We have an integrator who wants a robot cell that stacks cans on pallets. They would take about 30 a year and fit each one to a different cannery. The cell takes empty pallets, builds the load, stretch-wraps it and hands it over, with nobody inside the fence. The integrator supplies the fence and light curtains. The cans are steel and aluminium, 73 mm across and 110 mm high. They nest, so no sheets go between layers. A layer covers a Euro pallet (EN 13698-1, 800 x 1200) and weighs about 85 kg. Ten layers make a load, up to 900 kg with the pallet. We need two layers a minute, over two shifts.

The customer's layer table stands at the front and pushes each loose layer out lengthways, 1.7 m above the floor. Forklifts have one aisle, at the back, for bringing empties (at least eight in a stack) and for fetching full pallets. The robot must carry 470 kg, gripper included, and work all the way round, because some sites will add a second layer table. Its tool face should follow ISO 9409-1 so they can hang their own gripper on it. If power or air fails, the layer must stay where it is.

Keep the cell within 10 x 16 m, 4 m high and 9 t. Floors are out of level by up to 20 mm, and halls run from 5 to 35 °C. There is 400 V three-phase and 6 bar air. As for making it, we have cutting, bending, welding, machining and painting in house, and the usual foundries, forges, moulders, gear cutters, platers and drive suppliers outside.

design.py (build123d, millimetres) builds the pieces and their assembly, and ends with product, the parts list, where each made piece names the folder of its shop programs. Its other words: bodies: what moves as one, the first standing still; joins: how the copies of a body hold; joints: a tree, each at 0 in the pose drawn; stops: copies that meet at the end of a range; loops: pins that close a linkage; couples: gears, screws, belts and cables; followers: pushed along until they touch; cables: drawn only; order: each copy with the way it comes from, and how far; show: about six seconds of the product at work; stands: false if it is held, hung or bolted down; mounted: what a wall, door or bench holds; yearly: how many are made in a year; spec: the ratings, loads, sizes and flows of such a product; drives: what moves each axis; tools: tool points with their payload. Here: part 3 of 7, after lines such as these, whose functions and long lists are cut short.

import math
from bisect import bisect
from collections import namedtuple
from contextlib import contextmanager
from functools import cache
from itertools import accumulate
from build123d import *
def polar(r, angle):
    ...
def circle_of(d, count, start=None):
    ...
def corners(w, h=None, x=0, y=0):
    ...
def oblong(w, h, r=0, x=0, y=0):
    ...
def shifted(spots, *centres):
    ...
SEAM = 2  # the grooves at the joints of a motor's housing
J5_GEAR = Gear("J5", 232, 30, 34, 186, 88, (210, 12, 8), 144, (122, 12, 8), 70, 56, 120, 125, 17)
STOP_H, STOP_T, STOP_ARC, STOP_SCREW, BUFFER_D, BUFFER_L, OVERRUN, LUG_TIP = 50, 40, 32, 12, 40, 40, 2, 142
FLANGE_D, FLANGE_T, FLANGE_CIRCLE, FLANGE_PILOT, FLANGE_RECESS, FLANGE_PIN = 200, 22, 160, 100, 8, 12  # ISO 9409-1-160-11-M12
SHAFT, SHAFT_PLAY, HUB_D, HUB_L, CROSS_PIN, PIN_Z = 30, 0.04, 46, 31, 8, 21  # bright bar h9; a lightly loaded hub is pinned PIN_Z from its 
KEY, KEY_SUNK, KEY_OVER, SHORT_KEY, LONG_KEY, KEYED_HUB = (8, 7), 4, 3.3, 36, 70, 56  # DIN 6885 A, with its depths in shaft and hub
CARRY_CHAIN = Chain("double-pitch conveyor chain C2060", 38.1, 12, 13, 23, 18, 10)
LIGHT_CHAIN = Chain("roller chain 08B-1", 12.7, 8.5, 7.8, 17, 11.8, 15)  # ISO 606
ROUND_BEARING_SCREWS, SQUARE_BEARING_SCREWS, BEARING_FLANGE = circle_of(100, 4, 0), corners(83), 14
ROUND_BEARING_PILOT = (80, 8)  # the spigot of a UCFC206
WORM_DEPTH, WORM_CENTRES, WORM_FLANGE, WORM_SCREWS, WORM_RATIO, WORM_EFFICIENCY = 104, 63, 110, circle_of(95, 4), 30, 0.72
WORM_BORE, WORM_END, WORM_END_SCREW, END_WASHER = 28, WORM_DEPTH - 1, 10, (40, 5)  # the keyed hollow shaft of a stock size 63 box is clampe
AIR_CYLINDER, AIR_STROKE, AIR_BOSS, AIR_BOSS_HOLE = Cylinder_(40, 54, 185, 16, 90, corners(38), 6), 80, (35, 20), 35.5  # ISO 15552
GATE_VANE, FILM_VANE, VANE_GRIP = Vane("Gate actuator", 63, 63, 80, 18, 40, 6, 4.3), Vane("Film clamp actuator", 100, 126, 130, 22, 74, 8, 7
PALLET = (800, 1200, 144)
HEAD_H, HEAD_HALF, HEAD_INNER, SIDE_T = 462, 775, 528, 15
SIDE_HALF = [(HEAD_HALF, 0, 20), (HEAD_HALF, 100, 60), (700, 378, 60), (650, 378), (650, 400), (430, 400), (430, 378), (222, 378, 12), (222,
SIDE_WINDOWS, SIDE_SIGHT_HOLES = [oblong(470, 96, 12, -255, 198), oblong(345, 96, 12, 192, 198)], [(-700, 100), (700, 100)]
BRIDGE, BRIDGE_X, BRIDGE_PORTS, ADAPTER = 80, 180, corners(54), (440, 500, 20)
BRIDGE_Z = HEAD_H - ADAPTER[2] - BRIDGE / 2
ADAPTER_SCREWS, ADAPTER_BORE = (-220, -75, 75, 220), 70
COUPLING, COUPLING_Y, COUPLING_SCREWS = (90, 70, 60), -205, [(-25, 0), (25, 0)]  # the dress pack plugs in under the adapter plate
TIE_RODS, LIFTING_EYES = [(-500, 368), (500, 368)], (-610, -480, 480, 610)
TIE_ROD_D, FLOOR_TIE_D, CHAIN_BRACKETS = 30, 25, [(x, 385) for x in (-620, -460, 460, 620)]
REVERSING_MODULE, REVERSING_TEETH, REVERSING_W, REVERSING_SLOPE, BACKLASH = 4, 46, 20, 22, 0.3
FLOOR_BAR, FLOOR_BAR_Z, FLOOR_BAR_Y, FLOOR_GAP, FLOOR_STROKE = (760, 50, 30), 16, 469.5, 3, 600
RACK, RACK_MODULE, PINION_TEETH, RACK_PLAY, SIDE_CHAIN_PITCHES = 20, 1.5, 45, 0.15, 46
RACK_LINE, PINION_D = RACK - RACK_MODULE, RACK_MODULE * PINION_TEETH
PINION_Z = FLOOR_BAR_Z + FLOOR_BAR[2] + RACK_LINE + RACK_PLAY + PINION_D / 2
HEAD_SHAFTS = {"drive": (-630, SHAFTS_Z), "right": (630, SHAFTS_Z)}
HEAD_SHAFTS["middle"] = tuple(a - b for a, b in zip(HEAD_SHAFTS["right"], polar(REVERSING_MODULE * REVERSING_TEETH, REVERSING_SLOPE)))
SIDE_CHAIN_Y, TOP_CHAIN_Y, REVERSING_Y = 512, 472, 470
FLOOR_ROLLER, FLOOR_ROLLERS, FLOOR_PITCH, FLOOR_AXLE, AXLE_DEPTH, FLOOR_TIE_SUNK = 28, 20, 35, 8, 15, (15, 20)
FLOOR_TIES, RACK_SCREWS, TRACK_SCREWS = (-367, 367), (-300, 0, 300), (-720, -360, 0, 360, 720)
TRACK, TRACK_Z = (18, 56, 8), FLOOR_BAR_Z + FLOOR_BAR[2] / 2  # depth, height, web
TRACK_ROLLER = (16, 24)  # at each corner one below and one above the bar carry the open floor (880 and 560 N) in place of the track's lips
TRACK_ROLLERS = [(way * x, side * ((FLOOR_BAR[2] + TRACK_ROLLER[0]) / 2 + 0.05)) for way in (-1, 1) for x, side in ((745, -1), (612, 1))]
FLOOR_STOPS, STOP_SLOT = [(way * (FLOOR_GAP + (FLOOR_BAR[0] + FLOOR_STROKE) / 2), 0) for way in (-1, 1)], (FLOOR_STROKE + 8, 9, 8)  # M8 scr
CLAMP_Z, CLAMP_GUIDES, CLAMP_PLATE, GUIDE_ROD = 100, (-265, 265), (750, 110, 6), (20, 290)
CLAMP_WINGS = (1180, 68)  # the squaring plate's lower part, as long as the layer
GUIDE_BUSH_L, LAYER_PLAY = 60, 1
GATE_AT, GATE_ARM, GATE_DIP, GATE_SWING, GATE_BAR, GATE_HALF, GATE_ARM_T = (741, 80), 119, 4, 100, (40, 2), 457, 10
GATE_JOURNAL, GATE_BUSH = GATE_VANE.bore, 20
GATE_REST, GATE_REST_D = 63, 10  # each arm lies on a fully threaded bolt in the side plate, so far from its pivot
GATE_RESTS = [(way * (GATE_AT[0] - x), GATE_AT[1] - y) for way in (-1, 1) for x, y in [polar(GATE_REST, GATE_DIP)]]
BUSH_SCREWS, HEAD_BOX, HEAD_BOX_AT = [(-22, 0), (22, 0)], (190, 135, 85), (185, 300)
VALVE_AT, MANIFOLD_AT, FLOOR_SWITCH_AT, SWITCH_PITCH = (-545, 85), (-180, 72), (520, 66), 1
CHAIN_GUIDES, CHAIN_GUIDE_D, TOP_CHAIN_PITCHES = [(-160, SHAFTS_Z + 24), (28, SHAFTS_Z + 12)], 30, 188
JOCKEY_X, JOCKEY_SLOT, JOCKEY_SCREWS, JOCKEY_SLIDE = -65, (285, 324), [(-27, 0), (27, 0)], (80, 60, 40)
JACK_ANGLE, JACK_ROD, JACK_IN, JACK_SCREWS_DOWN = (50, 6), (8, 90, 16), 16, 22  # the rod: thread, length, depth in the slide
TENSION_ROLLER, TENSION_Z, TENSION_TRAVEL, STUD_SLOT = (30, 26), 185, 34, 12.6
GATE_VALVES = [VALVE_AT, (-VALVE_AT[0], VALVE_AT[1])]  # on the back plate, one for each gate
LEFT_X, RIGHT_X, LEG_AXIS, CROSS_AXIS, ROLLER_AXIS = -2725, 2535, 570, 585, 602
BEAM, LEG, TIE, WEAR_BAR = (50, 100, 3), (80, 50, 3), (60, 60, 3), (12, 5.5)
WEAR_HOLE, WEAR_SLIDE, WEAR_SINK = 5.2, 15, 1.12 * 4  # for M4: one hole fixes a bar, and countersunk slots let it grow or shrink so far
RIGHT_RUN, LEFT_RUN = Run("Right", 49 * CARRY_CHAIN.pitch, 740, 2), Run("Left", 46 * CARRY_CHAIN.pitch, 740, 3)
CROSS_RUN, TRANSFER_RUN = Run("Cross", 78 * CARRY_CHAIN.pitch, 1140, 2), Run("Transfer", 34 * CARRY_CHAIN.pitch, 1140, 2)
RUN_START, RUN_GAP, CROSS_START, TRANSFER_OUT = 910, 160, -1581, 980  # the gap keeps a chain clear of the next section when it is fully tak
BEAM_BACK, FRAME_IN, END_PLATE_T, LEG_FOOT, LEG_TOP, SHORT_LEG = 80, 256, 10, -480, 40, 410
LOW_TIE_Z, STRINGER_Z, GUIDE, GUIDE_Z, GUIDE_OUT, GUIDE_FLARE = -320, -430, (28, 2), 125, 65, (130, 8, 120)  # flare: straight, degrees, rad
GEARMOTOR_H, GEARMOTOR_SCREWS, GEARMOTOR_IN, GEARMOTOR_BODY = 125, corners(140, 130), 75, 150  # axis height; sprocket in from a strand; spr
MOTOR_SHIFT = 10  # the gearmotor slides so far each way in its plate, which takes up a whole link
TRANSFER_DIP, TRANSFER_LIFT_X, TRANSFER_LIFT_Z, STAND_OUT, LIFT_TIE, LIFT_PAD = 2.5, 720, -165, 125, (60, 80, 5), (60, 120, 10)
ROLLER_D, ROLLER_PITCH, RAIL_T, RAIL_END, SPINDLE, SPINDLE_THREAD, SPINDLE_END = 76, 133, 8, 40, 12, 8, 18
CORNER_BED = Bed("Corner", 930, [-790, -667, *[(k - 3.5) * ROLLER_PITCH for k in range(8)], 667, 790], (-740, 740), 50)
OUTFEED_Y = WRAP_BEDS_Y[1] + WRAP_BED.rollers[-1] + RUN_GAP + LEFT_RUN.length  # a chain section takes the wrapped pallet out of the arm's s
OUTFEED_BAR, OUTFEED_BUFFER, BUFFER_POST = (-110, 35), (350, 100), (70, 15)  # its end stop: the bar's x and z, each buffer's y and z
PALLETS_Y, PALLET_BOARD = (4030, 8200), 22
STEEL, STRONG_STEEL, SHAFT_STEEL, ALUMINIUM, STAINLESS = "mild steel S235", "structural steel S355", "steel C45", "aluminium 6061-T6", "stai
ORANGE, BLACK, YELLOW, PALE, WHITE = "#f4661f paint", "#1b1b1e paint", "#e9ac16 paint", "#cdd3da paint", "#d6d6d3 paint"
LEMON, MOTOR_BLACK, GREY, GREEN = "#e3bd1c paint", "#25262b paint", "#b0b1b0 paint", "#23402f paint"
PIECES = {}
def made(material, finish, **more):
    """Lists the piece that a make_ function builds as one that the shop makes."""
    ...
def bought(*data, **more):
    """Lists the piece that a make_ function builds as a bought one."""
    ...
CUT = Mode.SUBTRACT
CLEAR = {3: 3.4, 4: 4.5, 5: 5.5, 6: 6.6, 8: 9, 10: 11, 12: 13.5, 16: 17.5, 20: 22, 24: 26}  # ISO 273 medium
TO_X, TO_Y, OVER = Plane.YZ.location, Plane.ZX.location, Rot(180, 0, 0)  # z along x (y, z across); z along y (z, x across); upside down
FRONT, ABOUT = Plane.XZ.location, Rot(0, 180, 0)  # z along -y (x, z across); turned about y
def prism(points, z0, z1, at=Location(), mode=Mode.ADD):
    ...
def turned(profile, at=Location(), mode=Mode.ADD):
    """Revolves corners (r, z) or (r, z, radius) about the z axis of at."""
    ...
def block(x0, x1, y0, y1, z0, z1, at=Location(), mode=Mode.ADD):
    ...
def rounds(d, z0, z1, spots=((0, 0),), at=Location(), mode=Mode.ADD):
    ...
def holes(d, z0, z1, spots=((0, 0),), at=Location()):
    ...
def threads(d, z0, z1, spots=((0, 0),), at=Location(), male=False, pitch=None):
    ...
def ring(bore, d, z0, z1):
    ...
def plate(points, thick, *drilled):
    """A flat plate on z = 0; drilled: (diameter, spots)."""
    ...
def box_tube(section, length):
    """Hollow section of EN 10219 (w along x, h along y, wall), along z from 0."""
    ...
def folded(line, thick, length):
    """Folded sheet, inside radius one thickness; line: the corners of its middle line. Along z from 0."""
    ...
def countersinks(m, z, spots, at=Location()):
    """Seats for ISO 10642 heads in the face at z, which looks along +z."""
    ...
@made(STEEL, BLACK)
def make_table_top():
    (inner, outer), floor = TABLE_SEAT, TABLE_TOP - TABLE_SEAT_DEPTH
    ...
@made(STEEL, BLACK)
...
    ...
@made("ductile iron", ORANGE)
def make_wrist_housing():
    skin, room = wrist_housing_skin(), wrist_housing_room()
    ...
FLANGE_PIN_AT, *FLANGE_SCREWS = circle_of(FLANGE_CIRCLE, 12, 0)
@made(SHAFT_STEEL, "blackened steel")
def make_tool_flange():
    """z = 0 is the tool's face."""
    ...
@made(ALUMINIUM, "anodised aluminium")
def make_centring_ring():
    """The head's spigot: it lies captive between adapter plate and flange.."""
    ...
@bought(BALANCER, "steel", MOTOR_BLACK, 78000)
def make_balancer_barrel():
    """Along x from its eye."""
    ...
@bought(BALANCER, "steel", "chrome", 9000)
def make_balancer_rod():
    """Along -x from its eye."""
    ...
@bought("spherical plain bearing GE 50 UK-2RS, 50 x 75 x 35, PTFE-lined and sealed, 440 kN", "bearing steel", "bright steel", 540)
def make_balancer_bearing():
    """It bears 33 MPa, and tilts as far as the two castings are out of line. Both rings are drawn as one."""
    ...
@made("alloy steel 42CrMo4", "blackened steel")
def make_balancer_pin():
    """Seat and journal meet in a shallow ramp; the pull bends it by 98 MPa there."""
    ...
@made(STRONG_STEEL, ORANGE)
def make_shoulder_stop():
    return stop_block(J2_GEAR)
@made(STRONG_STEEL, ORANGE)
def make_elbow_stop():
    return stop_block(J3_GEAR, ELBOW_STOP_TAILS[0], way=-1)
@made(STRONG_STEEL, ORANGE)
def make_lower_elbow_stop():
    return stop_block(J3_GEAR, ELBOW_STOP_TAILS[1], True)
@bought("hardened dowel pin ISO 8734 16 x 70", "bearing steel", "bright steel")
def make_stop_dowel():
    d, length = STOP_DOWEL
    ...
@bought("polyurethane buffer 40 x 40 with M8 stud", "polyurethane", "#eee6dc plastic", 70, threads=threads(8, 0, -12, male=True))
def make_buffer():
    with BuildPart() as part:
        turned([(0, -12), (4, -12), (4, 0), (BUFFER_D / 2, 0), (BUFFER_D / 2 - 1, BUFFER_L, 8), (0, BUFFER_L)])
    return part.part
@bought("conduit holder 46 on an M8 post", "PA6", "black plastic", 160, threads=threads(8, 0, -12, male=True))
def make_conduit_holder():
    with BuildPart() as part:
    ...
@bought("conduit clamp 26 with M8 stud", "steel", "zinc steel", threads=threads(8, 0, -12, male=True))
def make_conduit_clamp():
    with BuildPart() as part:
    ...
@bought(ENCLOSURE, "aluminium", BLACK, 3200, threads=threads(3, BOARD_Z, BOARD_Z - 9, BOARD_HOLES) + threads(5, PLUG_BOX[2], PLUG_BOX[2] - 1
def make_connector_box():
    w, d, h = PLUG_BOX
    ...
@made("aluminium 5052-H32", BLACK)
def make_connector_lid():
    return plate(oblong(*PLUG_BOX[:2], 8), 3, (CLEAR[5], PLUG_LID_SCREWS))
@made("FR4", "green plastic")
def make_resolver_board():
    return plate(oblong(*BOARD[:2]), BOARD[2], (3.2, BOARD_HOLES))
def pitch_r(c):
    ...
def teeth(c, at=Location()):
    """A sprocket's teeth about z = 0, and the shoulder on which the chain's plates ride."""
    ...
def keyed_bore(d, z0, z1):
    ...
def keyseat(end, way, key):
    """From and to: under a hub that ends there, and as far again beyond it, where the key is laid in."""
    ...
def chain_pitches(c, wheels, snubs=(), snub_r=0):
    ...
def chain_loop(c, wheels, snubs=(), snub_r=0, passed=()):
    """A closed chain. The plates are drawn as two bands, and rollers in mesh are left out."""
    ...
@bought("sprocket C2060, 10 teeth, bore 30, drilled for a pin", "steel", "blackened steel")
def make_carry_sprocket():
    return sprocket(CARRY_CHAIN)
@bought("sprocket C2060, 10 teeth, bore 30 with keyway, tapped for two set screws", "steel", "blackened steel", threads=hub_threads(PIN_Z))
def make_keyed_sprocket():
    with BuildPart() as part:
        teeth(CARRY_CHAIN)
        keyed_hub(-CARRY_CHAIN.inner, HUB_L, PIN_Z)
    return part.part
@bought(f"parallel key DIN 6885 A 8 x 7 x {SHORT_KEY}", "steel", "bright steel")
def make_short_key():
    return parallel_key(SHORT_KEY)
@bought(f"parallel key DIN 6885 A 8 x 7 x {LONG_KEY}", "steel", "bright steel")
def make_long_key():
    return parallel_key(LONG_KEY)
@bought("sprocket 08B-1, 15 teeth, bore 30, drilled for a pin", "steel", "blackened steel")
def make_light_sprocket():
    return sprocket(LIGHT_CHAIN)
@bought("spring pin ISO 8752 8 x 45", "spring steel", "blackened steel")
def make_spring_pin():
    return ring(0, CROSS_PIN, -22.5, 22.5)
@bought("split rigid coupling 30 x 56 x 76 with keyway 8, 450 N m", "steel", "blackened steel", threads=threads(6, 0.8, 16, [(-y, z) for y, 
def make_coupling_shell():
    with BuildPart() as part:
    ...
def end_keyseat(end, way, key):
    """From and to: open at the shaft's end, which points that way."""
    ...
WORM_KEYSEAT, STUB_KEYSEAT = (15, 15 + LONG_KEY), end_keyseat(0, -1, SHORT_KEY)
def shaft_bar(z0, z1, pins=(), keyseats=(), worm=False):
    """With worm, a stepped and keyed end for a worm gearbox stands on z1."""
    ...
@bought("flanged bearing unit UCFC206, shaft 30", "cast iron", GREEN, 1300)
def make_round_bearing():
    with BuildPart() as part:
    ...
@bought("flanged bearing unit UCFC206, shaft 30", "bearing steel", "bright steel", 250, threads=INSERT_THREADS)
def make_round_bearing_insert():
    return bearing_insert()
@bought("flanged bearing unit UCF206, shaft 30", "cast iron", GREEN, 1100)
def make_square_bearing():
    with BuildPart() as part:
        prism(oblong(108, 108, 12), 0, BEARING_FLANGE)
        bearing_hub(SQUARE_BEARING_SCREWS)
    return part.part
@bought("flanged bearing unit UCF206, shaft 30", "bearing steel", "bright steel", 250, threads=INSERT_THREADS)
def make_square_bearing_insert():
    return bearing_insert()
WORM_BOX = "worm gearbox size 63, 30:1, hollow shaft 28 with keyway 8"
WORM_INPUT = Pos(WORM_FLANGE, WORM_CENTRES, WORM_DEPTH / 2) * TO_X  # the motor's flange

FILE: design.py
WORM_MOTOR_SCREWS = circle_of(100, 4)


@bought(WORM_BOX, "aluminium", "#a9adb1 paint", 3600, threads=threads(8, 0, 14, WORM_SCREWS) + threads(6, 0, -12, WORM_MOTOR_SCREWS, WORM_INPUT))
def make_worm_housing():
    with BuildPart() as part:
        prism(oblong(146, 176, 8, 0, 15), 8, WORM_DEPTH - 8)
        prism(oblong(132, 162, 4, 0, 15), WORM_DEPTH - 16, WORM_DEPTH, mode=CUT)
        rounds(116, 0, WORM_DEPTH - 14)
        rounds(104, 0, WORM_DEPTH)
        rounds(19, 0, WORM_DEPTH, circle_of(95, 8))
        for a in range(0, 360, 90):
            block(50, 67 + 30 * (a == 90), -3, 3, 8, WORM_DEPTH - 9, Rot(0, 0, a))  # ribs
        rounds(18, 8, WORM_DEPTH - 8, corners(120, 150, 0, 15))
        holes(8.5, WORM_DEPTH - 24, WORM_DEPTH, corners(120, 150, 0, 15))
        rounds(18, 103, 109, [(WORM_DEPTH / 2, -35)], TO_Y)  # oil plug
        rounds(62, -40, -12, at=WORM_INPUT)
        prism(oblong(92, 92, 8), -12, 0, WORM_INPUT)
        holes(HUB_D + 0.1, 0, WORM_DEPTH)
        holes(74, WORM_DEPTH - 5, WORM_DEPTH)
        holes(100, WORM_DEPTH / 2 - 14.2, WORM_DEPTH / 2 + 14.2)
        holes(30.1, -170, 0, at=WORM_INPUT)
        holes(8, 0, 14, WORM_SCREWS)
        holes(6, -12, 0, WORM_MOTOR_SCREWS, WORM_INPUT)
        holes(8, WORM_DEPTH - 12, WORM_DEPTH, circle_of(95, 8))
    return part.part


@bought(WORM_BOX, "bronze", "blackened steel", 2000)
def make_worm_wheel():
    with BuildPart() as part:
        rounds(HUB_D, 0, WORM_DEPTH)
        rounds(95, WORM_DEPTH / 2 - 14, WORM_DEPTH / 2 + 14)
        keyed_bore(WORM_BORE, 0, WORM_DEPTH)
    return part.part


@made(STEEL, "zinc steel")
def make_end_washer():
    return ring(CLEAR[WORM_END_SCREW], END_WASHER[0], 0, END_WASHER[1])


@bought(WORM_BOX, "steel", "bright steel", 850)
def make_worm():
    with BuildPart() as part:
        rounds(30, -169, -2)
        holes(19, -32, -2)
        block(0, 12, -3, 3, -32, -2, mode=CUT)
    return part.part


def small_rotor():
    with BuildPart() as part:
        rounds(19, -32, 20)
        rounds(44, 20, 100)
        block(0, 11.8, -3, 3, -30, -6)
    return part.part


def small_motor_flange():
    prism(oblong(86, 86, 6), 0, 10)
    holes(CLEAR[6], 0, 10, WORM_MOTOR_SCREWS)
    holes(19.1, 0, 20)
    holes(45, 19.8, 100.2)


FLOOR_SERVO, BRAKE_MOTOR = "AC servo motor 80 square, 400 V 1 kW, 3.2 N m, brake, encoder", "three-phase brake motor IEC 80 with absolute encoder, 400 V 1.1 kW, 7.5 N m"
FLOOR_SERVO_PLUGS = (28, 128)


@bought(FLOOR_SERVO, "aluminium", MOTOR_BLACK, 2400)
def make_floor_servo():
    with BuildPart() as part:
        prism(circle_of(83, 8), 10, 145)
        for z0, z1 in ((10, 44 - SEAM), (44, 112 - SEAM), (112, 145)):  # end shield, stator and encoder cap
            prism(circle_of(86, 8), z0, z1)
        for z in FLOOR_SERVO_PLUGS:
            rounds(26, -125, -38, [(z, 0)], Rot(0, 0, -90) * TO_Y)
        small_motor_flange()
    return part.part


@bought(FLOOR_SERVO, "steel", "bright steel", 900)
def make_floor_servo_rotor():
    return small_rotor()


@bought(BRAKE_MOTOR, "aluminium", "#5b7489 paint", 11000)
def make_brake_motor():
    with BuildPart() as part:
        turned([(0, 10), (36, 10), (36, 30), (74, 45), (74, 210), (78, 210), (78, 290, 14), (0, 290)])
        holes(18, 10, 290, WORM_MOTOR_SCREWS)
        block(55, 103, -42, 42, 70, 160)
        small_motor_flange()
    return part.part


@bought(BRAKE_MOTOR, "steel", "bright steel", 1000)
def make_brake_motor_rotor():
    return small_rotor()


AIR = "ISO 15552 air cylinder 40 x 80, extended rod with female M8 end, two reed switches, 754 N at 6 bar"


@bought(AIR, "aluminium", "anodised aluminium", 720, threads=threads(6, 0, -16, AIR_CYLINDER.screws))
def make_air_cylinder():
    c = AIR_CYLINDER
    with BuildPart() as part:
        prism(oblong(c.side - 4, c.side - 4, 8), -c.length, 0)
        for z in (-c.length, -30):
            prism(oblong(c.side, c.side, 4), z, z + 30)
        holes(c.bore, 25 - c.length, AIR_STROKE + 45 - c.length)
        rounds(AIR_BOSS[0], 0, AIR_BOSS[1])
        holes(c.rod + 0.1, -c.length / 2, AIR_BOSS[1])
        holes(c.screw, -16, 0, c.screws)
        holes(9, -c.length, 5 - c.length, c.screws)
        rounds(AIR_BOSS[0], -c.length - 4, -c.length)
    return part.part


@bought(AIR, "steel", "chrome", 480, threads=threads(8, AIR_CYLINDER.out, AIR_CYLINDER.out - 20))
def make_air_cylinder_rod():
    c = AIR_CYLINDER
    with BuildPart() as part:
        rounds(c.bore - 0.1, 25 - c.length, 45 - c.length)
        rounds(c.rod, 45 - c.length, c.out)
        holes(8, c.out - 20, c.out)
    return part.part


# ---------------------------------------------------------------- Layer head


TENSION_X = HEAD_SHAFTS["right"][0] - round(pitch_r(LIGHT_CHAIN) + (LIGHT_CHAIN.height + TENSION_ROLLER[0]) / 2 + 0.05, 1)
JACK_SEAT = SIDE_HALF[-1][1]

def side_plate(front):
    """x and y as seen from the front."""
    shafts, gates = list(HEAD_SHAFTS.values()), [(-GATE_AT[0], GATE_AT[1]), GATE_AT]
    guides, bridges = [(x, CLAMP_Z) for x in CLAMP_GUIDES], [(-BRIDGE_X, BRIDGE_Z), (BRIDGE_X, BRIDGE_Z)]
    drilled = [(40, shafts[:front] + SIDE_SIGHT_HOLES), (ROUND_BEARING_PILOT[0], shafts[front:]), (CLEAR[8], shifted(BRIDGE_PORTS, *bridges) + TIE_RODS), (10, shifted(ROUND_BEARING_SCREWS, *shafts[front:])),
               (12, [(-shafts[1][0], PINION_Z), (shafts[1][0], PINION_Z)]), (GATE_BUSH, gates), (22, guides), (AIR_BOSS_HOLE, [(0, CLAMP_Z)]), (CLEAR[6], shifted(AIR_CYLINDER.screws, (0, CLAMP_Z))),
               (6, shifted(BUSH_SCREWS, *guides) + [(x, TRACK_Z) for x in TRACK_SCREWS]), (8, shifted(FLOOR_STOPS + TRACK_ROLLERS, (0, TRACK_Z))), (GATE_REST_D, GATE_RESTS)]
    if front:
        drilled += [(CLEAR[8], shifted(WORM_SCREWS, shafts[0])), (6, shifted(BUSH_SCREWS, VALVE_AT, MANIFOLD_AT, *CHAIN_GUIDES, (JOCKEY_X, JACK_SEAT - JACK_SCREWS_DOWN))),
                    (CHAIN_GUIDE_D + 2, CHAIN_GUIDES), (12, [FLOOR_SWITCH_AT]), (CLEAR[6], shifted(HEAD_BOX_SCREWS, HEAD_BOX_AT))]
    else:
        drilled += [(6, CHAIN_BRACKETS + shifted(vane_screws(GATE_VANE), *gates) + shifted(BUSH_SCREWS, *GATE_VALVES))]
    with BuildPart() as part:
        prism(SIDE_HALF + [(-x, *rest) for x, *rest in SIDE_HALF[::-1]], 0, SIDE_T)
        for window in SIDE_WINDOWS:
            prism(window, 0, SIDE_T, mode=CUT)
        for d, spots in drilled:
            holes(d, 0, SIDE_T, spots)
        for way in (-1, 1):
            prism(oblong(TENSION_TRAVEL + STUD_SLOT, STUD_SLOT, 6, way * (TENSION_X + TENSION_TRAVEL / 2), TENSION_Z), 0, SIDE_T, mode=CUT)
        if front:
            low, high = JOCKEY_SLOT
            for x, width in [(0, STUD_SLOT), *[(x, CLEAR[10]) for x, _ in JOCKEY_SCREWS]]:
                prism(oblong(width, high - low + width, 5, JOCKEY_X + x, (low + high) / 2), 0, SIDE_T, mode=CUT)
            holes(8, EYE_SEAT - 18, EYE_SEAT, [(SIDE_T / 2, x) for x in LIFTING_EYES], TO_Y)
            countersinks(8, 0, WORM_SCREWS, Pos(*shafts[0]) * OVER)
    return part.part


EYE_SEAT, HEAD_BOX_SCREWS, ANODISED = SIDE_HALF[4][1], [(-70, 35), (70, 35)], "anodised aluminium"


@made(ALUMINIUM, ANODISED)
def make_front_plate():
    return side_plate(True)


@made(ALUMINIUM, ANODISED)
def make_back_plate():
    return side_plate(False)


BRIDGE_OUTLINE = [tuple(Vector(p).rotate(Axis.Z, a))[:2] for a in (0, 180) for p in
                  [(40, -40), (40, -16), (37, -16), (37, -8), (40, -8), (40, 8), (37, 8), (37, 16), (40, 16), (40, 40)]]
BRIDGE_VOID = [(30, -14), (30, 14), (15, 26), (-15, 26), (-30, 14), (-30, -14), (-15, -26), (15, -26)]


@made("aluminium 6063-T6", ANODISED)
def make_bridge_beam():
    with BuildPart() as part:
        prism(BRIDGE_OUTLINE, -HEAD_INNER, HEAD_INNER)
        prism(BRIDGE_VOID, -HEAD_INNER, HEAD_INNER, mode=CUT)
        for end in (-1, 1):
            holes(8, end * HEAD_INNER, end * (HEAD_INNER - 24), BRIDGE_PORTS)
        holes(10, 0, BRIDGE / 2, [(z, 0) for z in ADAPTER_SCREWS], TO_Y)
    return part.part


ADAPTER_HOLES = [(x, y) for x in (-BRIDGE_X, BRIDGE_X) for y in ADAPTER_SCREWS]


@made(ALUMINIUM, ANODISED)
def make_adapter_plate():
    pin, zero, *screws = [(y, -x) for x, y in [FLANGE_PIN_AT, *zero_spot(J5_GEAR), *FLANGE_SCREWS]]
    return plate(oblong(*ADAPTER[:2], 10), ADAPTER[2], (ADAPTER_BORE, [(0, 0)]), (56, corners(140, 350)), (CLEAR[12], screws), (CLEAR[10], [*ADAPTER_HOLES, zero]), (FLANGE_PIN, [pin]),
                 (CLEAR[6], shifted(COUPLING_SCREWS, (0, COUPLING_Y))))


@bought("modular connector, keyed, with servo power, encoder, 24 V and self-sealing air inserts", "aluminium", GREY, 480, threads=threads(6, 0, -14, COUPLING_SCREWS))
def make_head_coupling():
    w, length, h = COUPLING
    with BuildPart() as part:
        prism(oblong(w, length, 6), -h, 0)
        block(-w / 2 - 4, w / 2 + 4, -6, 6, -h - 4, -12)  # locking lever
        holes(6, -14, 0, COUPLING_SCREWS)
    return part.part


def tapped_rod(d, length, ends=(0, 1)):
    with BuildPart() as part:
        rounds(d, 0, length)
        for end in ends:
            holes(8, end * (length - 24), end * (length - 24) + 24)
    return part.part


@made(ALUMINIUM, ANODISED)
def make_tie_rod():
    return tapped_rod(TIE_ROD_D, 2 * HEAD_INNER)


@made(ALUMINIUM, ANODISED)
def make_floor_tie():
    return tapped_rod(FLOOR_TIE_D, 2 * FLOOR_BAR_Y)


@made("hardened shaft steel", "chrome")
def make_guide_rod():
    return tapped_rod(*GUIDE_ROD, (0,))


FLOOR_ROLLER_X = [(k - (FLOOR_ROLLERS - 1) / 2) * FLOOR_PITCH for k in range(FLOOR_ROLLERS)]


@made(ALUMINIUM, ANODISED)
def make_floor_bar():
    """z runs outward from the rollers' ends. The rack's holes go through, so that one bar serves front and back."""
    length, width, height = FLOOR_BAR
    with BuildPart() as part:
        prism(oblong(length, height), 0, width)
        holes(FLOOR_AXLE, 0, AXLE_DEPTH, [(x, 0) for x in FLOOR_ROLLER_X])
        holes(CLEAR[8], 0, width, [(x, 0) for x in FLOOR_TIES])
        holes(*FLOOR_TIE_SUNK, width, [(x, 0) for x in FLOOR_TIES])
        with BuildSketch(Plane.XY.offset(width)):
            SlotOverall(*STOP_SLOT[:2])
        extrude(amount=-STOP_SLOT[2], mode=CUT)
        holes(6, -height, height, [(x, RACK / 2 + 12) for x in RACK_SCREWS], FRONT)
    return part.part


@bought("stainless conveyor roller 28 x 937 with bearings and 8 mm axle", "stainless steel", "stainless steel", 950)
def make_floor_roller():
    """The tube turns on its axle; both drawn as one"""
    with BuildPart() as part:
        rounds(FLOOR_ROLLER, 1 - FLOOR_BAR_Y, FLOOR_BAR_Y - 1)
        rounds(FLOOR_AXLE + 0.03, -FLOOR_BAR_Y - 13.8, FLOOR_BAR_Y + 13.8)
    return part.part


TRACK_OUTLINE = [(s * y, z) for s in (1, -1) for y, z in [(TRACK[1] / 2, 0), (TRACK[1] / 2, TRACK[0]), (FLOOR_BAR[2] / 2 + 0.25, TRACK[0]), (FLOOR_BAR[2] / 2 + 0.25, TRACK[2])][::s]]
TRACK_HALF, TRACK_NOTCH = HEAD_HALF - 15, TRACK_ROLLER[0] + 4


@made("HDPE", "black plastic")
def make_floor_track():
    with BuildPart() as part:
        prism(TRACK_OUTLINE, -TRACK_HALF, TRACK_HALF, TO_X)
        holes(CLEAR[6], 0, TRACK[2], [(x, 0) for x in TRACK_SCREWS])
        holes(CLEAR[8], 0, TRACK[2], FLOOR_STOPS)
        holes(TRACK_NOTCH, 0, TRACK[0], TRACK_ROLLERS)
        countersinks(6, TRACK[2], [(x, 0) for x in TRACK_SCREWS])
    return part.part


@bought("needle track roller 16 x 24, sealed, on an M8 stud", "bearing steel", "bright steel", 40, threads=threads(8, 0, -SIDE_T, male=True))
def make_track_roller():
    """Stud and roller are drawn as one."""
    d, length = TRACK_ROLLER
    with BuildPart() as part:
        turned([(0, -SIDE_T), (4, -SIDE_T), (4, 0), (d / 2 - 1, 0), (d / 2 - 1, 1), (d / 2, 1), (d / 2, length, 0.5), (0, length)])
        prism(circle_of(4.6, 6), length - 4, length, mode=CUT)
    return part.part


RACK_SET = f"rack and pinion set, module {RACK_MODULE}, rack {RACK} x {RACK}, {PINION_TEETH} teeth, with 08B sprocket, on a bearing stud"  # both are drawn to their pitch lines


@bought(RACK_SET, "steel", "blackened steel", 2200)
def make_floor_rack():
    with BuildPart() as part:
        prism(oblong(FLOOR_BAR[0], RACK), 0, RACK_LINE)
        holes(CLEAR[6], 0, RACK, [(x, 0) for x in RACK_SCREWS])
        holes(11, 8, RACK, [(x, 0) for x in RACK_SCREWS])
    return part.part


@bought(RACK_SET, "steel", "blackened steel", 620)
def make_floor_pinion():
    with BuildPart() as part:
        teeth(LIGHT_CHAIN)
        rounds(HUB_D, 0, 11)
        rounds(PINION_D, 11, 31)
        holes(20.06, -8, 31)
    return part.part


@bought(RACK_SET, "steel", "zinc steel", 170, threads=threads(12, SIDE_CHAIN_Y - HEAD_INNER, SIDE_CHAIN_Y - HEAD_INNER - SIDE_T, male=True))
def make_pinion_stud():
    wall = SIDE_CHAIN_Y - HEAD_INNER
    with BuildPart() as part:
        turned([(0, wall - SIDE_T), (6, wall - SIDE_T), (6, wall), (14, wall), (14, -3.6), (10, -3.6), (10, 31.2), (0, 31.2)])
        prism(circle_of(27.7, 6), 31.2, 38)
    return part.part


SHAFT_END = HEAD_INNER + SIDE_T + 45  # the head's shafts are drawn with z toward the front
SIDE_PINS = [SIDE_CHAIN_Y - PIN_Z, PIN_Z - SIDE_CHAIN_Y]
GEAR_PIN, HEAD_MUFF_Y = REVERSING_W + 20, 395


@made(SHAFT_STEEL, "zinc steel")
def make_head_drive_shaft():
    return shaft_bar(-SHAFT_END, HEAD_MUFF_Y, SIDE_PINS[1:], [end_keyseat(HEAD_MUFF_Y, 1, SHORT_KEY)])


@made(SHAFT_STEEL, "zinc steel")
def make_head_drive_stub():
    return shaft_bar(0, HEAD_INNER + SIDE_T - HEAD_MUFF_Y, [y - HEAD_MUFF_Y for y in (SIDE_PINS[0], TOP_CHAIN_Y - PIN_Z)], [STUB_KEYSEAT], worm=True)


@made(SHAFT_STEEL, "zinc steel")
def make_head_middle_shaft():
    return shaft_bar(-SHAFT_END, SHAFT_END, [TOP_CHAIN_Y - PIN_Z, GEAR_PIN - REVERSING_Y])


@made(SHAFT_STEEL, "zinc steel")
def make_head_right_shaft():
    return shaft_bar(-SHAFT_END, SHAFT_END, [*SIDE_PINS, GEAR_PIN - REVERSING_Y])


REVERSING_D, REVERSING_L = REVERSING_MODULE * (REVERSING_TEETH + 2), GEAR_PIN + 12


@made(SHAFT_STEEL, "blackened steel")
def make_reversing_gear():
    """Involute teeth, 20 degrees."""
    pitch = REVERSING_MODULE * REVERSING_TEETH / 2
    base, root = pitch * math.cos(math.radians(20)), pitch - 1.25 * REVERSING_MODULE
    involute = lambda r: math.degrees(math.tan(math.acos(base / r)) - math.acos(base / r))
    radii = [root + (REVERSING_D / 2 - root) * k / 4 for k in range(5)]
    flank = [(r, 90 / REVERSING_TEETH - math.degrees(BACKLASH / 2 / pitch) + involute(pitch) - involute(r)) for r in radii]
    with BuildPart() as part:
        with BuildSketch():
            with BuildLine():
                for k in range(REVERSING_TEETH):
                    mid, following = 360 * k / REVERSING_TEETH, 360 * (k + 1) / REVERSING_TEETH
                    rising, falling = [polar(r, mid - a) for r, a in flank], [polar(r, mid + a) for r, a in flank[::-1]]
                    Spline(*rising)
                    Line(rising[-1], falling[0])
                    Spline(*falling)
                    Line(falling[-1], polar(root, following - flank[0][1]))
            make_face()
        extrude(amount=REVERSING_W)
        rounds(HUB_D, 0, REVERSING_L)
        holes(SHAFT + SHAFT_PLAY, 0, REVERSING_L)
        holes(CROSS_PIN, -HUB_D, HUB_D, [(0, GEAR_PIN)], TO_X)
    return part.part


def top_wheels(jockey_z):
    """The top chain's sprockets and guides, the guides among them, and the radius at which it passes these."""
    left, right = CHAIN_GUIDES
    return [HEAD_SHAFTS["drive"], HEAD_SHAFTS["middle"], right, (JOCKEY_X, jockey_z), left], CHAIN_GUIDES, (CHAIN_GUIDE_D + LIGHT_CHAIN.height) / 2 + 0.1


def taut_height(wheels, pitches, z):
    """The idler's height, near z, at which a new chain of so many pitches is taut; wheels gives the chain's way for a height."""
    for _ in range(3):
        low, high = [chain_pitches(LIGHT_CHAIN, *wheels(z + rise)) for rise in (0, 1)]
        z += (pitches - low) / (high - low)
    return round(z, 1)


JOCKEY_Z = taut_height(top_wheels, TOP_CHAIN_PITCHES, JOCKEY_SLOT[0])
JOCKEY_TOP = JOCKEY_SLIDE[1] - JOCKEY_SLIDE[2] / 2


@bought(f"{LIGHT_CHAIN.name}, {TOP_CHAIN_PITCHES} pitches", "steel", "blackened steel")
def make_top_chain():
    return chain_loop(LIGHT_CHAIN, *top_wheels(JOCKEY_Z))


@made(ALUMINIUM, ANODISED)
def make_jockey_slide():
    """z runs inward from the front plate, along the jockey's axis."""
    w, h, thick = JOCKEY_SLIDE
    with BuildPart() as part:
        block(-w / 2, w / 2, JOCKEY_TOP - h, JOCKEY_TOP, 0, thick)
        holes(12, 0, thick)
        holes(10, 0, thick, JOCKEY_SCREWS)
        holes(JACK_ROD[0], JOCKEY_TOP - JACK_ROD[2] - 4, JOCKEY_TOP, [(JACK_IN, 0)], TO_Y)
    return part.part


JACK_ROD_IN = JACK_ANGLE[1] + SIDE_T + JACK_IN


@made("aluminium 6063-T6", ANODISED)
def make_jack_bracket():
    """An angle hooked over the front plate's rim: x inward from its corner, y downward."""
    (leg, wall), half = JACK_ANGLE, JOCKEY_SLIDE[0] / 2
    with BuildPart() as part:
        prism([(0, 0), (leg, 0), (leg, wall), (wall, wall), (wall, leg), (0, leg)], -half, half)
        holes(CLEAR[6], 0, wall, [(wall + JACK_SCREWS_DOWN, z) for z, _ in BUSH_SCREWS], TO_X)
        holes(CLEAR[JACK_ROD[0]], 0, wall, [(0, JACK_ROD_IN)], TO_Y)
    return part.part


PIECES["Jack rod"] = {"bought": f"ROD M{JACK_ROD[0]}x{JACK_ROD[1]}"}


def make_jack_rod():
    return ring(0, JACK_ROD[0], -JACK_ROD[1], 0)


TENSION_STUD = SIDE_T + 15


@bought("chain tension roller 30 x 26, nylon, on a bearing stud M12", "steel", "zinc steel", 90, threads=threads(12, 0, -TENSION_STUD, male=True))
def make_tension_roller():
    """Stud and roller are drawn as one."""
    d, length = TENSION_ROLLER
    with BuildPart() as part:
        turned([(0, -TENSION_STUD), (6, -TENSION_STUD), (6, 0), (d / 2 - 1, 0), (d / 2 - 1, 4), (d / 2, 4), (d / 2, length, 1), (0, length)])
        prism(circle_of(6.9, 6), -TENSION_STUD, 6 - TENSION_STUD, mode=CUT)
    return part.part


@bought(f"{LIGHT_CHAIN.name}, {SIDE_CHAIN_PITCHES} pitches", "steel", "blackened steel")
def make_side_chain():
    return chain_loop(LIGHT_CHAIN, [(0, PINION_Z), (0, HEAD_SHAFTS["drive"][1])])


CLAMP_SCREWS = [(x, 0) for x in (0, *CLAMP_GUIDES)]


@made(STAINLESS, "stainless steel")
def make_squaring_plate():
    with BuildPart() as part:
        (middle, height, thick), (length, wing), low = CLAMP_PLATE, CLAMP_WINGS, 8 - CLAMP_PLATE[1] / 2
        half = [(length / 2, low, 8), (length / 2, low + wing, 8), (middle / 2, low + wing, 8), (middle / 2, low + height, 8)]
        prism(half + [(-x, *rest) for x, *rest in half[::-1]], 0, thick)
        holes(CLEAR[8], 0, CLAMP_PLATE[2], CLAMP_SCREWS)
        countersinks(8, CLAMP_PLATE[2], CLAMP_SCREWS)
    return part.part


@made(STAINLESS, "stainless steel")
def make_gate_bar():
    return ring(GATE_BAR[0] - 2 * GATE_BAR[1], GATE_BAR[0], -GATE_HALF, GATE_HALF)


@made(STAINLESS, "stainless steel")
def make_gate_arm():
    """Arched over the screw that it rests on."""
    tip, rest = GATE_BAR[0] / 2 + 1, GATE_REST_D / 2
    return plate([(-17, -17, 16), (30, -17, 8), (GATE_REST - 13, rest, 8), (GATE_REST + 13, rest, 8), (GATE_ARM - tip, -tip, 8), (GATE_ARM + tip, -tip, 20), (GATE_ARM + tip, 26, 20), (-17, 26, 16)], GATE_ARM_T)


GATE_JOURNAL_L = HEAD_INNER + SIDE_T - GATE_HALF - GATE_ARM_T


@made(STAINLESS, "stainless steel")
def make_gate_journal():
    return ring(0, GATE_JOURNAL, 0, GATE_JOURNAL_L)


@made(STAINLESS, "stainless steel")
def make_gate_drive_journal():
    return ring(0, GATE_JOURNAL, 0, GATE_JOURNAL_L + VANE_GRIP)


@bought("dry plain bush 18 x 20 x 15", "bronze", "bronze")
def make_gate_bush():
    return ring(GATE_JOURNAL + 0.12, GATE_BUSH + 0.06, -SIDE_T, 0)


def vane_name(v):
    return f"double-vane rotary air actuator {v.size}, 100 degrees, {v.torque} N m at 6 bar, with clamp hub {v.bore} and two end switches"


def vane_screws(v):
    return [(0, -v.ears), (0, v.ears)]


def vane_housing(v):
    with BuildPart() as part:
        prism(oblong(40, 2 * v.ears + 20, 8), 0, 8)
        rounds(v.body, 0, v.length)
        holes(v.bore + 12.1, 0, 40)
        holes(v.size - 12.9, 39.8, v.length - 9.8)
        holes(CLEAR[v.screw], 0, 8, vane_screws(v))
    return part.part


def vane_hub(v):
    neck, rotor = v.bore / 2 + 6, (v.size - 13) / 2
    with BuildPart() as part:
        turned([(0, 1), (neck, 1), (neck, 40), (rotor, 40), (rotor, v.length - 10), (0, v.length - 10)])
        holes(v.bore, 0, VANE_GRIP + 1)
    return part.part


@bought(vane_name(GATE_VANE), "aluminium", ANODISED, 420)
def make_gate_actuator():
    return vane_housing(GATE_VANE)


@bought(vane_name(GATE_VANE), "steel", "bright steel", 200)
def make_gate_actuator_hub():
    return vane_hub(GATE_VANE)


@bought("flanged linear bush 20", "steel", "zinc steel", 260)
def make_guide_bush():
    with BuildPart() as part:
        rounds(58, 0, 8)
        rounds(32, 8, GUIDE_BUSH_L)
        holes(GUIDE_ROD[0] + 0.08, 0, GUIDE_BUSH_L)
        holes(CLEAR[6], 0, 8, BUSH_SCREWS)
    return part.part


COLLAR, COLLAR_SCREW, COLLAR_SEAT = (44, 15), [(7.5, 16)], 5


@bought("slit clamping collar 20 x 44 x 15", "steel", "blackened steel", 130, threads=threads(5, -0.8, -14, COLLAR_SCREW, TO_Y))
def make_stop_collar():
    d, w = COLLAR
    with BuildPart() as part:
        rounds(d, 0, w)
        holes(GUIDE_ROD[0], 0, w)
        block(0, d, -0.8, 0.8, 0, w, mode=CUT)
        holes(5, -d, 0, COLLAR_SCREW, TO_Y)
        holes(CLEAR[5], 0, d, COLLAR_SCREW, TO_Y)
        holes(10, COLLAR_SEAT, d, COLLAR_SCREW, TO_Y)
    return part.part


@bought("flanged chain guide with nylon sleeve 30", "steel", "zinc steel", 380)
def make_chain_guide():
    with BuildPart() as part:
        rounds(58, 0, 8)
        rounds(CHAIN_GUIDE_D, TOP_CHAIN_Y - HEAD_INNER - SIDE_T - 12, 14)
        holes(CLEAR[6], 0, 8, BUSH_SCREWS)
    return part.part


BOX_GLANDS = [-66, -33, 0, 33, 66]


@bought("terminal box 190 x 135 x 85, IP65, five glands", "ABS", "#d3d3cf plastic", 900, threads=threads(6, 0, 12, HEAD_BOX_SCREWS))
def make_terminal_box():
    w, h, d = HEAD_BOX
    with BuildPart() as part:
        prism(oblong(w - 3, h - 3, 6), 0, d - 18)
        prism(oblong(w, h, 7), d - 18, d)
        rounds(22, -h / 2 - 20, 2 - h / 2, [(40, x) for x in BOX_GLANDS], TO_Y)
        holes(6, 0, 12, HEAD_BOX_SCREWS)
        holes(8, d - 4, d, corners(w - 20, h - 20))
    return part.part


def ported_block(w, h, d):
    with BuildPart() as part:
        prism(oblong(w, h, 3), 0, d)
        rounds(13, -h / 2 - 22, -h / 2, [(d / 2, x) for x in (-25, 0, 25)], TO_Y)
        holes(CLEAR[6], 0, d, BUSH_SCREWS)
        holes(12, 8, d, BUSH_SCREWS)
    return part.part


@bought("5/2 double-solenoid valve 24 V, G1/4, with pressure regulator, pilot check valves and push-in fittings", "aluminium", "#55575a paint", 330)
def make_clamp_valve():
    return ported_block(130, 36, 30)


@bought("5/2 double-solenoid valve 24 V, G1/4, with flow controls and push-in fittings", "aluminium", "#55575a paint", 330)
def make_gate_valve():
    return ported_block(130, 36, 30)


@bought("air manifold, three outlets with flow controls", "aluminium", ANODISED, 300)
def make_air_manifold():
    return ported_block(76, 62, 24)


@bought("inductive proximity switch M12 x 1, 4 mm range, 24 V", "brass", "nickel", threads=threads(12, 0, -SIDE_T, male=True, pitch=SWITCH_PITCH))
def make_floor_switch():
    with BuildPart() as part:
        rounds(12, -40, 30)
        prism(circle_of(19.6, 6), 0, 4)
    return part.part


@bought("lifting eye bolt M8, eye 40", "steel", "zinc steel", threads=threads(8, 0, -14, male=True))
def make_lifting_eye():
    """The four lift the front plate with its drive, when that is fitted or taken off. The whole head is slung round its bridge beams."""
    with BuildPart() as part:
        turned([(0, -14), (4, -14), (4, 0), (7, 0), (7, 8), (0, 8)])
        with Locations(Pos(0, 0, 30) * FRONT):
            Torus(24, 4)
    return part.part


@bought("cable chain 25 x 40 with two brackets", "PA6", "black plastic", 520)
def make_cable_chain():
    """Lies along the back plate's rim; z = 0 is its middle."""
    with BuildPart() as part:
        line = [(-792, 112), (-708, 414), (-230, 414)]
        add(Pos(0, 0, -20) * folded(line, 28, 40))
        for a, b in zip(map(Vector, line), map(Vector, line[1:])):
            count = int((b - a).length // 34)
            holes(12, -20, 20, [tuple(a + (b - a) * ((k + 0.5) / count))[:2] for k in range(count)])
        for x, y in CHAIN_BRACKETS[:2]:
            block(x - 15, x + 15, y - 11, EYE_SEAT + 1, -SIDE_T / 2 - 4, SIDE_T / 2 + 4)
            block(x - 15, x + 15, y - 11, EYE_SEAT, -SIDE_T / 2, SIDE_T / 2, mode=CUT)
        holes(CLEAR[6], -SIDE_T, SIDE_T, CHAIN_BRACKETS[:2])
    return part.part


# ---------------------------------------------------------------- Chain conveyors


def frames_x(run):
    return (FRAME_IN, run.length / 2, run.length - FRAME_IN) if run is CROSS_RUN else (FRAME_IN, run.length - FRAME_IN)

def guide_straight(run):
    return round(run.length - 2 * GUIDE_FLARE[0])


GUIDE_BEND = Vector(polar(GUIDE_FLARE[2], GUIDE_FLARE[1] - 90)) + Vector(0, GUIDE_FLARE[2])
GUIDE_TIP, TRANSFER_GUIDE_L = GUIDE_BEND + Vector(polar(*GUIDE_FLARE[:2])), 440


def guide_ends(run):
    """Frames in the tube's two mouths, z outward."""
    if run is TRANSFER_RUN:
        return OVER, Pos(0, 0, TRANSFER_GUIDE_L)
    return [Pos(x, GUIDE_TIP.Y) * Rot(0, 0, turn) * TO_X for x, turn in ((-GUIDE_TIP.X, 180 - GUIDE_FLARE[1]), (guide_straight(run) + GUIDE_TIP.X, GUIDE_FLARE[1]))]


@bought("ribbed plug for round tube 28 x 2", "LDPE", "black plastic", 4)
def make_guide_plug():
    bore = GUIDE[0] / 2 - GUIDE[1] + 0.04
    with BuildPart() as part:
        turned([(0, 0), (bore - 2, 0), (bore - 2, -12), (bore - 0.8, -12), (bore, -10), (bore, 0), (GUIDE[0] / 2, 0), (GUIDE[0] / 2, 3, 2), (0, 3)])
    return part.part


def guide_rail(run):
    """Along x from 0; its ends flare toward +y."""
    (_, angle, radius), length, bend, tip = GUIDE_FLARE, guide_straight(run), GUIDE_BEND, GUIDE_TIP
    with BuildPart() as part:
        with BuildLine() as path:
            Line((-tip.X, tip.Y), (-bend.X, bend.Y))
            RadiusArc((-bend.X, bend.Y), (0, 0), -radius)
            Line((0, 0), (length, 0))
            RadiusArc((length, 0), (length + bend.X, bend.Y), -radius)
            Line((length + bend.X, bend.Y), (length + tip.X, tip.Y))
        with BuildSketch(Plane((-tip.X, tip.Y, 0), z_dir=(*polar(1, -angle), 0))):
            Circle(GUIDE[0] / 2)
            Circle(GUIDE[0] / 2 - GUIDE[1], mode=CUT)
        sweep(path=path.line)
    return part.part


def wear_screws(run):
    """Along the beam, 700 apart or so."""
    span = round(run.length) - 2 * BEAM_BACK - 60
    gaps = round(span / 700)
    return [(30 + round(k * span / gaps), 0) for k in range(gaps + 1)]


def beam(run):
    with BuildPart() as part:
        add(box_tube(BEAM, round(run.length) - 2 * BEAM_BACK))
        holes(4, 0, BEAM[1], wear_screws(run), TO_Y)
    return part.part


WEAR_TOP = TO_Y * Pos(0, 0, WEAR_BAR[1] / 2)


def wear_bar(run):
    """Fast at the idlers' end. The other screws are left snug in their slots, so that the bar slides as it warms."""
    *slots, fixed = wear_screws(run)
    with BuildPart() as part:
        prism(oblong(*WEAR_BAR), 0, round(run.length) - 2 * BEAM_BACK)
        holes(WEAR_HOLE, -WEAR_BAR[1], 0, [fixed], WEAR_TOP)
        with BuildSketch(Plane(WEAR_TOP)), Locations(*slots):
            SlotCenterToCenter(2 * WEAR_SLIDE, WEAR_HOLE)
        extrude(amount=-WEAR_BAR[1], mode=CUT)
        chamfer([edge for mouth in part.faces().sort_by(Axis.Y)[-1].inner_wires() for edge in mouth.edges()], WEAR_SINK - WEAR_HOLE / 2)
    return part.part


def stringer(run):
    return box_tube(LEG, frames_x(run)[1] - FRAME_IN - LEG[0])


def carry_chain(run):
    return chain_loop(CARRY_CHAIN, [(0, 0), (run.length, 0)])


def strands_y(run):
    return [-run.gauge / 2, run.gauge / 2, 0][:run.strands]


def hubs_y(run):
    """Each sprocket's place on the shaft, and the way that its hub points."""
    return {y: -1 if y > 0 else 1 for y in sorted(strands_y(run) + [GEARMOTOR_IN - run.gauge / 2])}


def conveyor_keyseats(run):
    """The first strand and the motor's chain share one."""
    first, second, *rest = [keyseat(y + way * HUB_L, way, SHORT_KEY) for y, way in hubs_y(run).items()]
    return [(first[0], second[1]), *rest]


def conveyor_shaft(run):
    """Under full pallets it is keyed and has a third bearing: a tonne bends it by 55 MPa. Under empty ones it is pinned."""
    end = run.gauge / 2 + (STAND_OUT if run is TRANSFER_RUN else BEAM[0] / 2) + END_PLATE_T + 45
    if run is LEFT_RUN:
        return shaft_bar(-end, end, keyseats=conveyor_keyseats(run))
    return shaft_bar(-end, end, [y + way * PIN_Z for y, way in hubs_y(run).items()])


@made(STEEL, PALE)
def make_right_beam():
    return beam(RIGHT_RUN)


@made("HDPE", "black plastic")
def make_right_wear_bar():
    return wear_bar(RIGHT_RUN)


@made(STEEL, PALE)
def make_right_stringer():
    return stringer(RIGHT_RUN)


@made(STEEL, YELLOW)
def make_right_guide():
    return guide_rail(RIGHT_RUN)


@made(SHAFT_STEEL, "zinc steel")
def make_right_shaft():
    return conveyor_shaft(RIGHT_RUN)


@bought(f"{CARRY_CHAIN.name}, {round(2 * RIGHT_RUN.length / CARRY_CHAIN.pitch) + CARRY_CHAIN.teeth} pitches", "steel", "blackened steel")
def make_right_chain():
    return carry_chain(RIGHT_RUN)


@made(STEEL, PALE)
def make_left_beam():
    return beam(LEFT_RUN)


@made("HDPE", "black plastic")
def make_left_wear_bar():
    return wear_bar(LEFT_RUN)


@made(STEEL, PALE)
def make_left_stringer():
    return stringer(LEFT_RUN)


@made(STEEL, YELLOW)
def make_left_guide():
    return guide_rail(LEFT_RUN)


@made(SHAFT_STEEL, "zinc steel")
def make_left_shaft():
    return conveyor_shaft(LEFT_RUN)


@bought(f"{CARRY_CHAIN.name}, {round(2 * LEFT_RUN.length / CARRY_CHAIN.pitch) + CARRY_CHAIN.teeth} pitches", "steel", "blackened steel")
def make_left_chain():
    return carry_chain(LEFT_RUN)


@made(STEEL, PALE)
def make_cross_beam():
    return beam(CROSS_RUN)


@made("HDPE", "black plastic")
def make_cross_wear_bar():
    return wear_bar(CROSS_RUN)


@made(STEEL, PALE)
def make_cross_stringer():
    return stringer(CROSS_RUN)


@made(STEEL, YELLOW)
def make_cross_guide():
    return guide_rail(CROSS_RUN)


@made(SHAFT_STEEL, "zinc steel")
def make_cross_shaft():
    return conveyor_shaft(CROSS_RUN)


@bought(f"{CARRY_CHAIN.name}, {round(2 * CROSS_RUN.length / CARRY_CHAIN.pitch) + CARRY_CHAIN.teeth} pitches", "steel", "blackened steel")
def make_cross_chain():
    return carry_chain(CROSS_RUN)


@made(STEEL, PALE)
def make_transfer_beam():
    return beam(TRANSFER_RUN)


@made("HDPE", "black plastic")
def make_transfer_wear_bar():
    return wear_bar(TRANSFER_RUN)


@made(SHAFT_STEEL, "bright steel")
def make_transfer_shaft():
    return conveyor_shaft(TRANSFER_RUN)


@bought(f"{CARRY_CHAIN.name}, {round(2 * TRANSFER_RUN.length / CARRY_CHAIN.pitch) + CARRY_CHAIN.teeth} pitches", "steel", "blackened steel")
def make_transfer_chain():
    return carry_chain(TRANSFER_RUN)


@made(STEEL, PALE)
def make_narrow_tie():
    return box_tube(TIE, RIGHT_RUN.gauge - BEAM[0])


@made(STEEL, PALE)
def make_half_tie():
    return box_tube(TIE, LEFT_RUN.gauge / 2 - BEAM[0])


@made(STEEL, PALE)
def make_wide_tie():
    return box_tube(TIE, CROSS_RUN.gauge - BEAM[0])


@made(STEEL, PALE)
def make_narrow_leg_tie():
    return box_tube(TIE, RIGHT_RUN.gauge + BEAM[0])


@made(STEEL, PALE)
def make_wide_leg_tie():
    return box_tube(TIE, CROSS_RUN.gauge + BEAM[0])


@made(STEEL, PALE)
def make_conveyor_leg():
    return box_tube(LEG, LEG_TOP - LEG_FOOT)


@made(STEEL, PALE)
def make_short_leg():
    return box_tube(LEG, SHORT_LEG)


FOOT_PLATE_T = 15


@made(STEEL, PALE)
def make_foot_plate():
    return plate(oblong(*LEG[:2], 6), FOOT_PLATE_T, (16, [(0, 0)]))


@bought("levelling foot M16 x 120, oval base with anchor hole", "steel", "zinc steel", 750, threads=threads(16, 20, 130, male=True))
def make_jack_foot():
    with BuildPart() as part:
        prism(oblong(150, 76, 37), 0, 8)
        prism(circle_of(27.7, 6), 8, 20)
        rounds(16, 20, 130)
        holes(14, 0, 8, [(52, 0)])
    return part.part


HEAD_PLATE = oblong(250, 120, 8, 62)


@made(STEEL, PALE)
def make_head_plate():
    return plate(HEAD_PLATE, END_PLATE_T, (40, [(0, 0)]), (10, SQUARE_BEARING_SCREWS))


@made(STEEL, PALE)
def make_tail_plate():
    with BuildPart() as part:
        prism(oblong(220, 80, 8, -75), 0, END_PLATE_T)
        prism(oblong(36, 16.6, 8, 4), 0, END_PLATE_T, mode=CUT)  # the chain's take-up
    return part.part


@made(STEEL, PALE)
def make_motor_plate():
    with BuildPart() as part:
        prism(oblong(180 + 2 * MOTOR_SHIFT, 170, 8), 0, END_PLATE_T)
        for spot in GEARMOTOR_SCREWS:
            prism(oblong(CLEAR[10] + 2 * MOTOR_SHIFT, CLEAR[10], 5, *spot), 0, END_PLATE_T, mode=CUT)
    return part.part


@made(STEEL, "zinc steel")
def make_nut_bar():
    return plate(oblong(30, 160, 4), END_PLATE_T, (10, [(0, y) for _, y in GEARMOTOR_SCREWS[1:3]]))


@made(STEEL, YELLOW)
def make_guide_bracket():
    """The rail lies at the origin; x points outward."""
    with BuildPart() as part:
        prism([(-40, -150), (5, -150), (25, -70), (45, -22), (105, -22, 8), (105, 8, 8), (0, 8), (-9, 0), (-9, -64), (-40, -78)], 0, END_PLATE_T)
        holes(GUIDE[0], 0, END_PLATE_T)
    return part.part


@made(STEEL, "#dfe2ea paint")
def make_deck_plate():
    return plate(oblong(round(LEFT_RUN.length) - 390, LEFT_RUN.gauge / 2 - BEAM[0] - 4, 3), 3)


IDLER, STUD_END = "idler sprocket C2060, 10 teeth, on a bearing stud M16", -BEAM[0] / 2 - END_PLATE_T - 17


@bought(IDLER, "steel", "blackened steel")
def make_idler():
    with BuildPart() as part:
        teeth(CARRY_CHAIN)
        holes(20.06, -8, 12)
    return part.part


@bought(IDLER, "steel", "zinc steel", threads=threads(16, -BEAM[0] / 2, STUD_END, male=True))
def make_idler_stud():
    wall = -BEAM[0] / 2
    with BuildPart() as part:
        turned([(0, STUD_END), (8, STUD_END), (8, wall), (16, wall), (16, -6.2), (10, -6.2), (10, 11.7), (0, 11.7)])
        prism(circle_of(34.6, 6), 11.7, 20)
    return part.part


# Output rpm and N m: chains and rollers both carry at 0.2 m/s.
GEARMOTOR_DATA = {"Gearmotor": (31, 160), "Bed gearmotor": (50, 100)}
GEARMOTOR, BED_GEARMOTOR = [f"geared brake motor, helical, 400 V 0.55 kW, {rpm} rpm, {torque} N m, brake rectifier in its terminal box" for rpm, torque in GEARMOTOR_DATA.values()]
GEARMOTOR_DROP = TIE[1] / 2 + END_PLATE_T + GEARMOTOR_H
GEARMOTOR_FEET = Pos(0, GEARMOTOR_H, GEARMOTOR_BODY) * FRONT  # it hangs by its feet; z = 0 is the sprocket's plane
GEARMOTOR_GLAND = (0, -118, 330)


@bought(GEARMOTOR, "cast iron", "#33383c paint", 19000)
def make_gearmotor():
    with BuildPart() as part:
        prism([(-56, GEARMOTOR_H), (-56, -70, 50), (56, -70, 50), (56, GEARMOTOR_H)], 60, 230)
        prism(oblong(170, 160, 8), 0, 14, GEARMOTOR_FEET)
        turned([(0, 230), (70, 230), (70, 420), (75, 420), (75, 500, 18), (0, 500)])
        block(-45, 45, GEARMOTOR_GLAND[1], -60, 280, 380)
        holes(CLEAR[10], 0, 14, GEARMOTOR_SCREWS, GEARMOTOR_FEET)
        holes(SHAFT + 0.1, 60, 120)
        holes(62, 99.8, 120.2)
    return part.part


@bought(GEARMOTOR, "steel", "bright steel", 1000)
def make_gearmotor_shaft():
    with BuildPart() as part:
        rounds(SHAFT, -6, 100)
        rounds(60, 100, 120)
        holes(CROSS_PIN, -SHAFT, SHAFT, [(0, PIN_Z)], TO_X)
    return part.part


@bought(BED_GEARMOTOR, "cast iron", "#33383c paint", 19000)
def make_bed_gearmotor():
    return make_gearmotor()


@bought(BED_GEARMOTOR, "steel", "bright steel", 1000)
def make_bed_gearmotor_shaft():
    return make_gearmotor_shaft()


@bought(CARRY_CHAIN.name + ", 26 pitches", "steel", "blackened steel")
def make_motor_chain():
    return chain_loop(CARRY_CHAIN, [(0, 0), (-GEARMOTOR_DROP, FRAME_IN)])


# ---------------------------------------------------------------- Corner transfers and roller beds


TRANSFER_STRINGER_END = TRANSFER_OUT - CORNER_BED.width / 2 - RAIL_T - FOOT_PLATE_T


@made(STEEL, PALE)
def make_transfer_stringer():
    return box_tube(LEG, TRANSFER_STRINGER_END - LEG[0] / 2)


@made(STEEL, PALE)
def make_lift_hanger():
    return plate(oblong(80, 80 - TRANSFER_LIFT_Z, 8, 0, TRANSFER_LIFT_Z / 2 - 5), END_PLATE_T)


@made(STEEL, PALE)
def make_lift_tie():
    """The cylinder's full thrust bends it by 140 MPa."""
    return box_tube(LIFT_TIE, TRANSFER_RUN.gauge + BEAM[0])


@made(STRONG_STEEL, PALE)
def make_lift_pad():
    return plate(oblong(*LIFT_PAD[:2], 6), LIFT_PAD[2])


LIFT_JACK, LIFT_STROKE, LIFT_ROD, LIFT_DOME = "double-acting short-stroke air cylinder 160 x 32 on a floor flange, crowned rod end, two flow controls, two reed switches, 12 kN at 6 bar", 31, 40, 250
LIFT_POINT = Vector(TRANSFER_LIFT_X, TRANSFER_LIFT_Z - LIFT_TIE[1] / 2 - LIFT_PAD[2] - LIFT_DOME).rotate(Axis.Z, -TRANSFER_DIP)  # the centre of the rod's crown
LIFT_TOP = CROSS_AXIS + LIFT_POINT.Y + LIFT_DOME
LIFT_PORTS = [(0, 160), (-30, 240)]  # air drives the piston up and down


@bought(LIFT_JACK, "aluminium", "anodised aluminium", 14000)
def make_lift_cylinder():
    with BuildPart() as part:
        prism(oblong(240, 200, 12), 0, 16)
        prism(oblong(176, 176, 25), 16, 300)
        holes(160, 170, 200 + LIFT_STROKE)
        holes(LIFT_ROD + 0.1, 200, 300)
        holes(14, 0, 16, corners(210, 150))
    return part.part


@bought(LIFT_JACK, "steel", "chrome", 5000)
def make_lift_rod():
    with BuildPart() as part:
        with BuildSketch(Plane.XZ):
            with BuildLine():
                rim = (LIFT_ROD / 2, LIFT_TOP - LIFT_DOME + math.sqrt(LIFT_DOME**2 - LIFT_ROD**2 / 4))
                Polyline((0, LIFT_TOP), (0, 170), (79.95, 170), (79.95, 200), (LIFT_ROD / 2, 200), rim)
                TangentArc((0, LIFT_TOP), rim, tangent=(1, 0))
            make_face()
        revolve(axis=Axis.Z)
    return part.part


BED_CHAIN_IN, BED_TIE_Z, BED_GUIDE_H, BED_GUIDE_TOP, BED_GUIDE_T, STOP_BAR = 16, -95, 70, 80, 4, (50, 50, 3)
STOP_BAR_X = {-1: -630, 1: 660}  # the right corner's bar stops the pallet; the left one's lies 14 outside the lane in which it arrives sideways
STOP_POST_X = {way: x + way * STOP_BAR[0] / 2 for way, x in STOP_BAR_X.items()}
OUTFEED_POST_X = OUTFEED_BAR[0] - STOP_BAR[0] / 2
RUN_OUT = round(OUTFEED_Y - OUTFEED_POST_X - BUFFER_L - PALLET[1] / 2 - PALLETS_Y[1], 1)
KEEPER, KEEPER_SCREWS = (20, 39), (-750, -250, 250, 750)  # the keeper holds the chain down on the rollers' sprockets
GUIDE_SCREWS, STOP_SCREWS = [(x, 18) for x in (-730, -260, 260, 730)], [(-43, -68), (13, -68)]
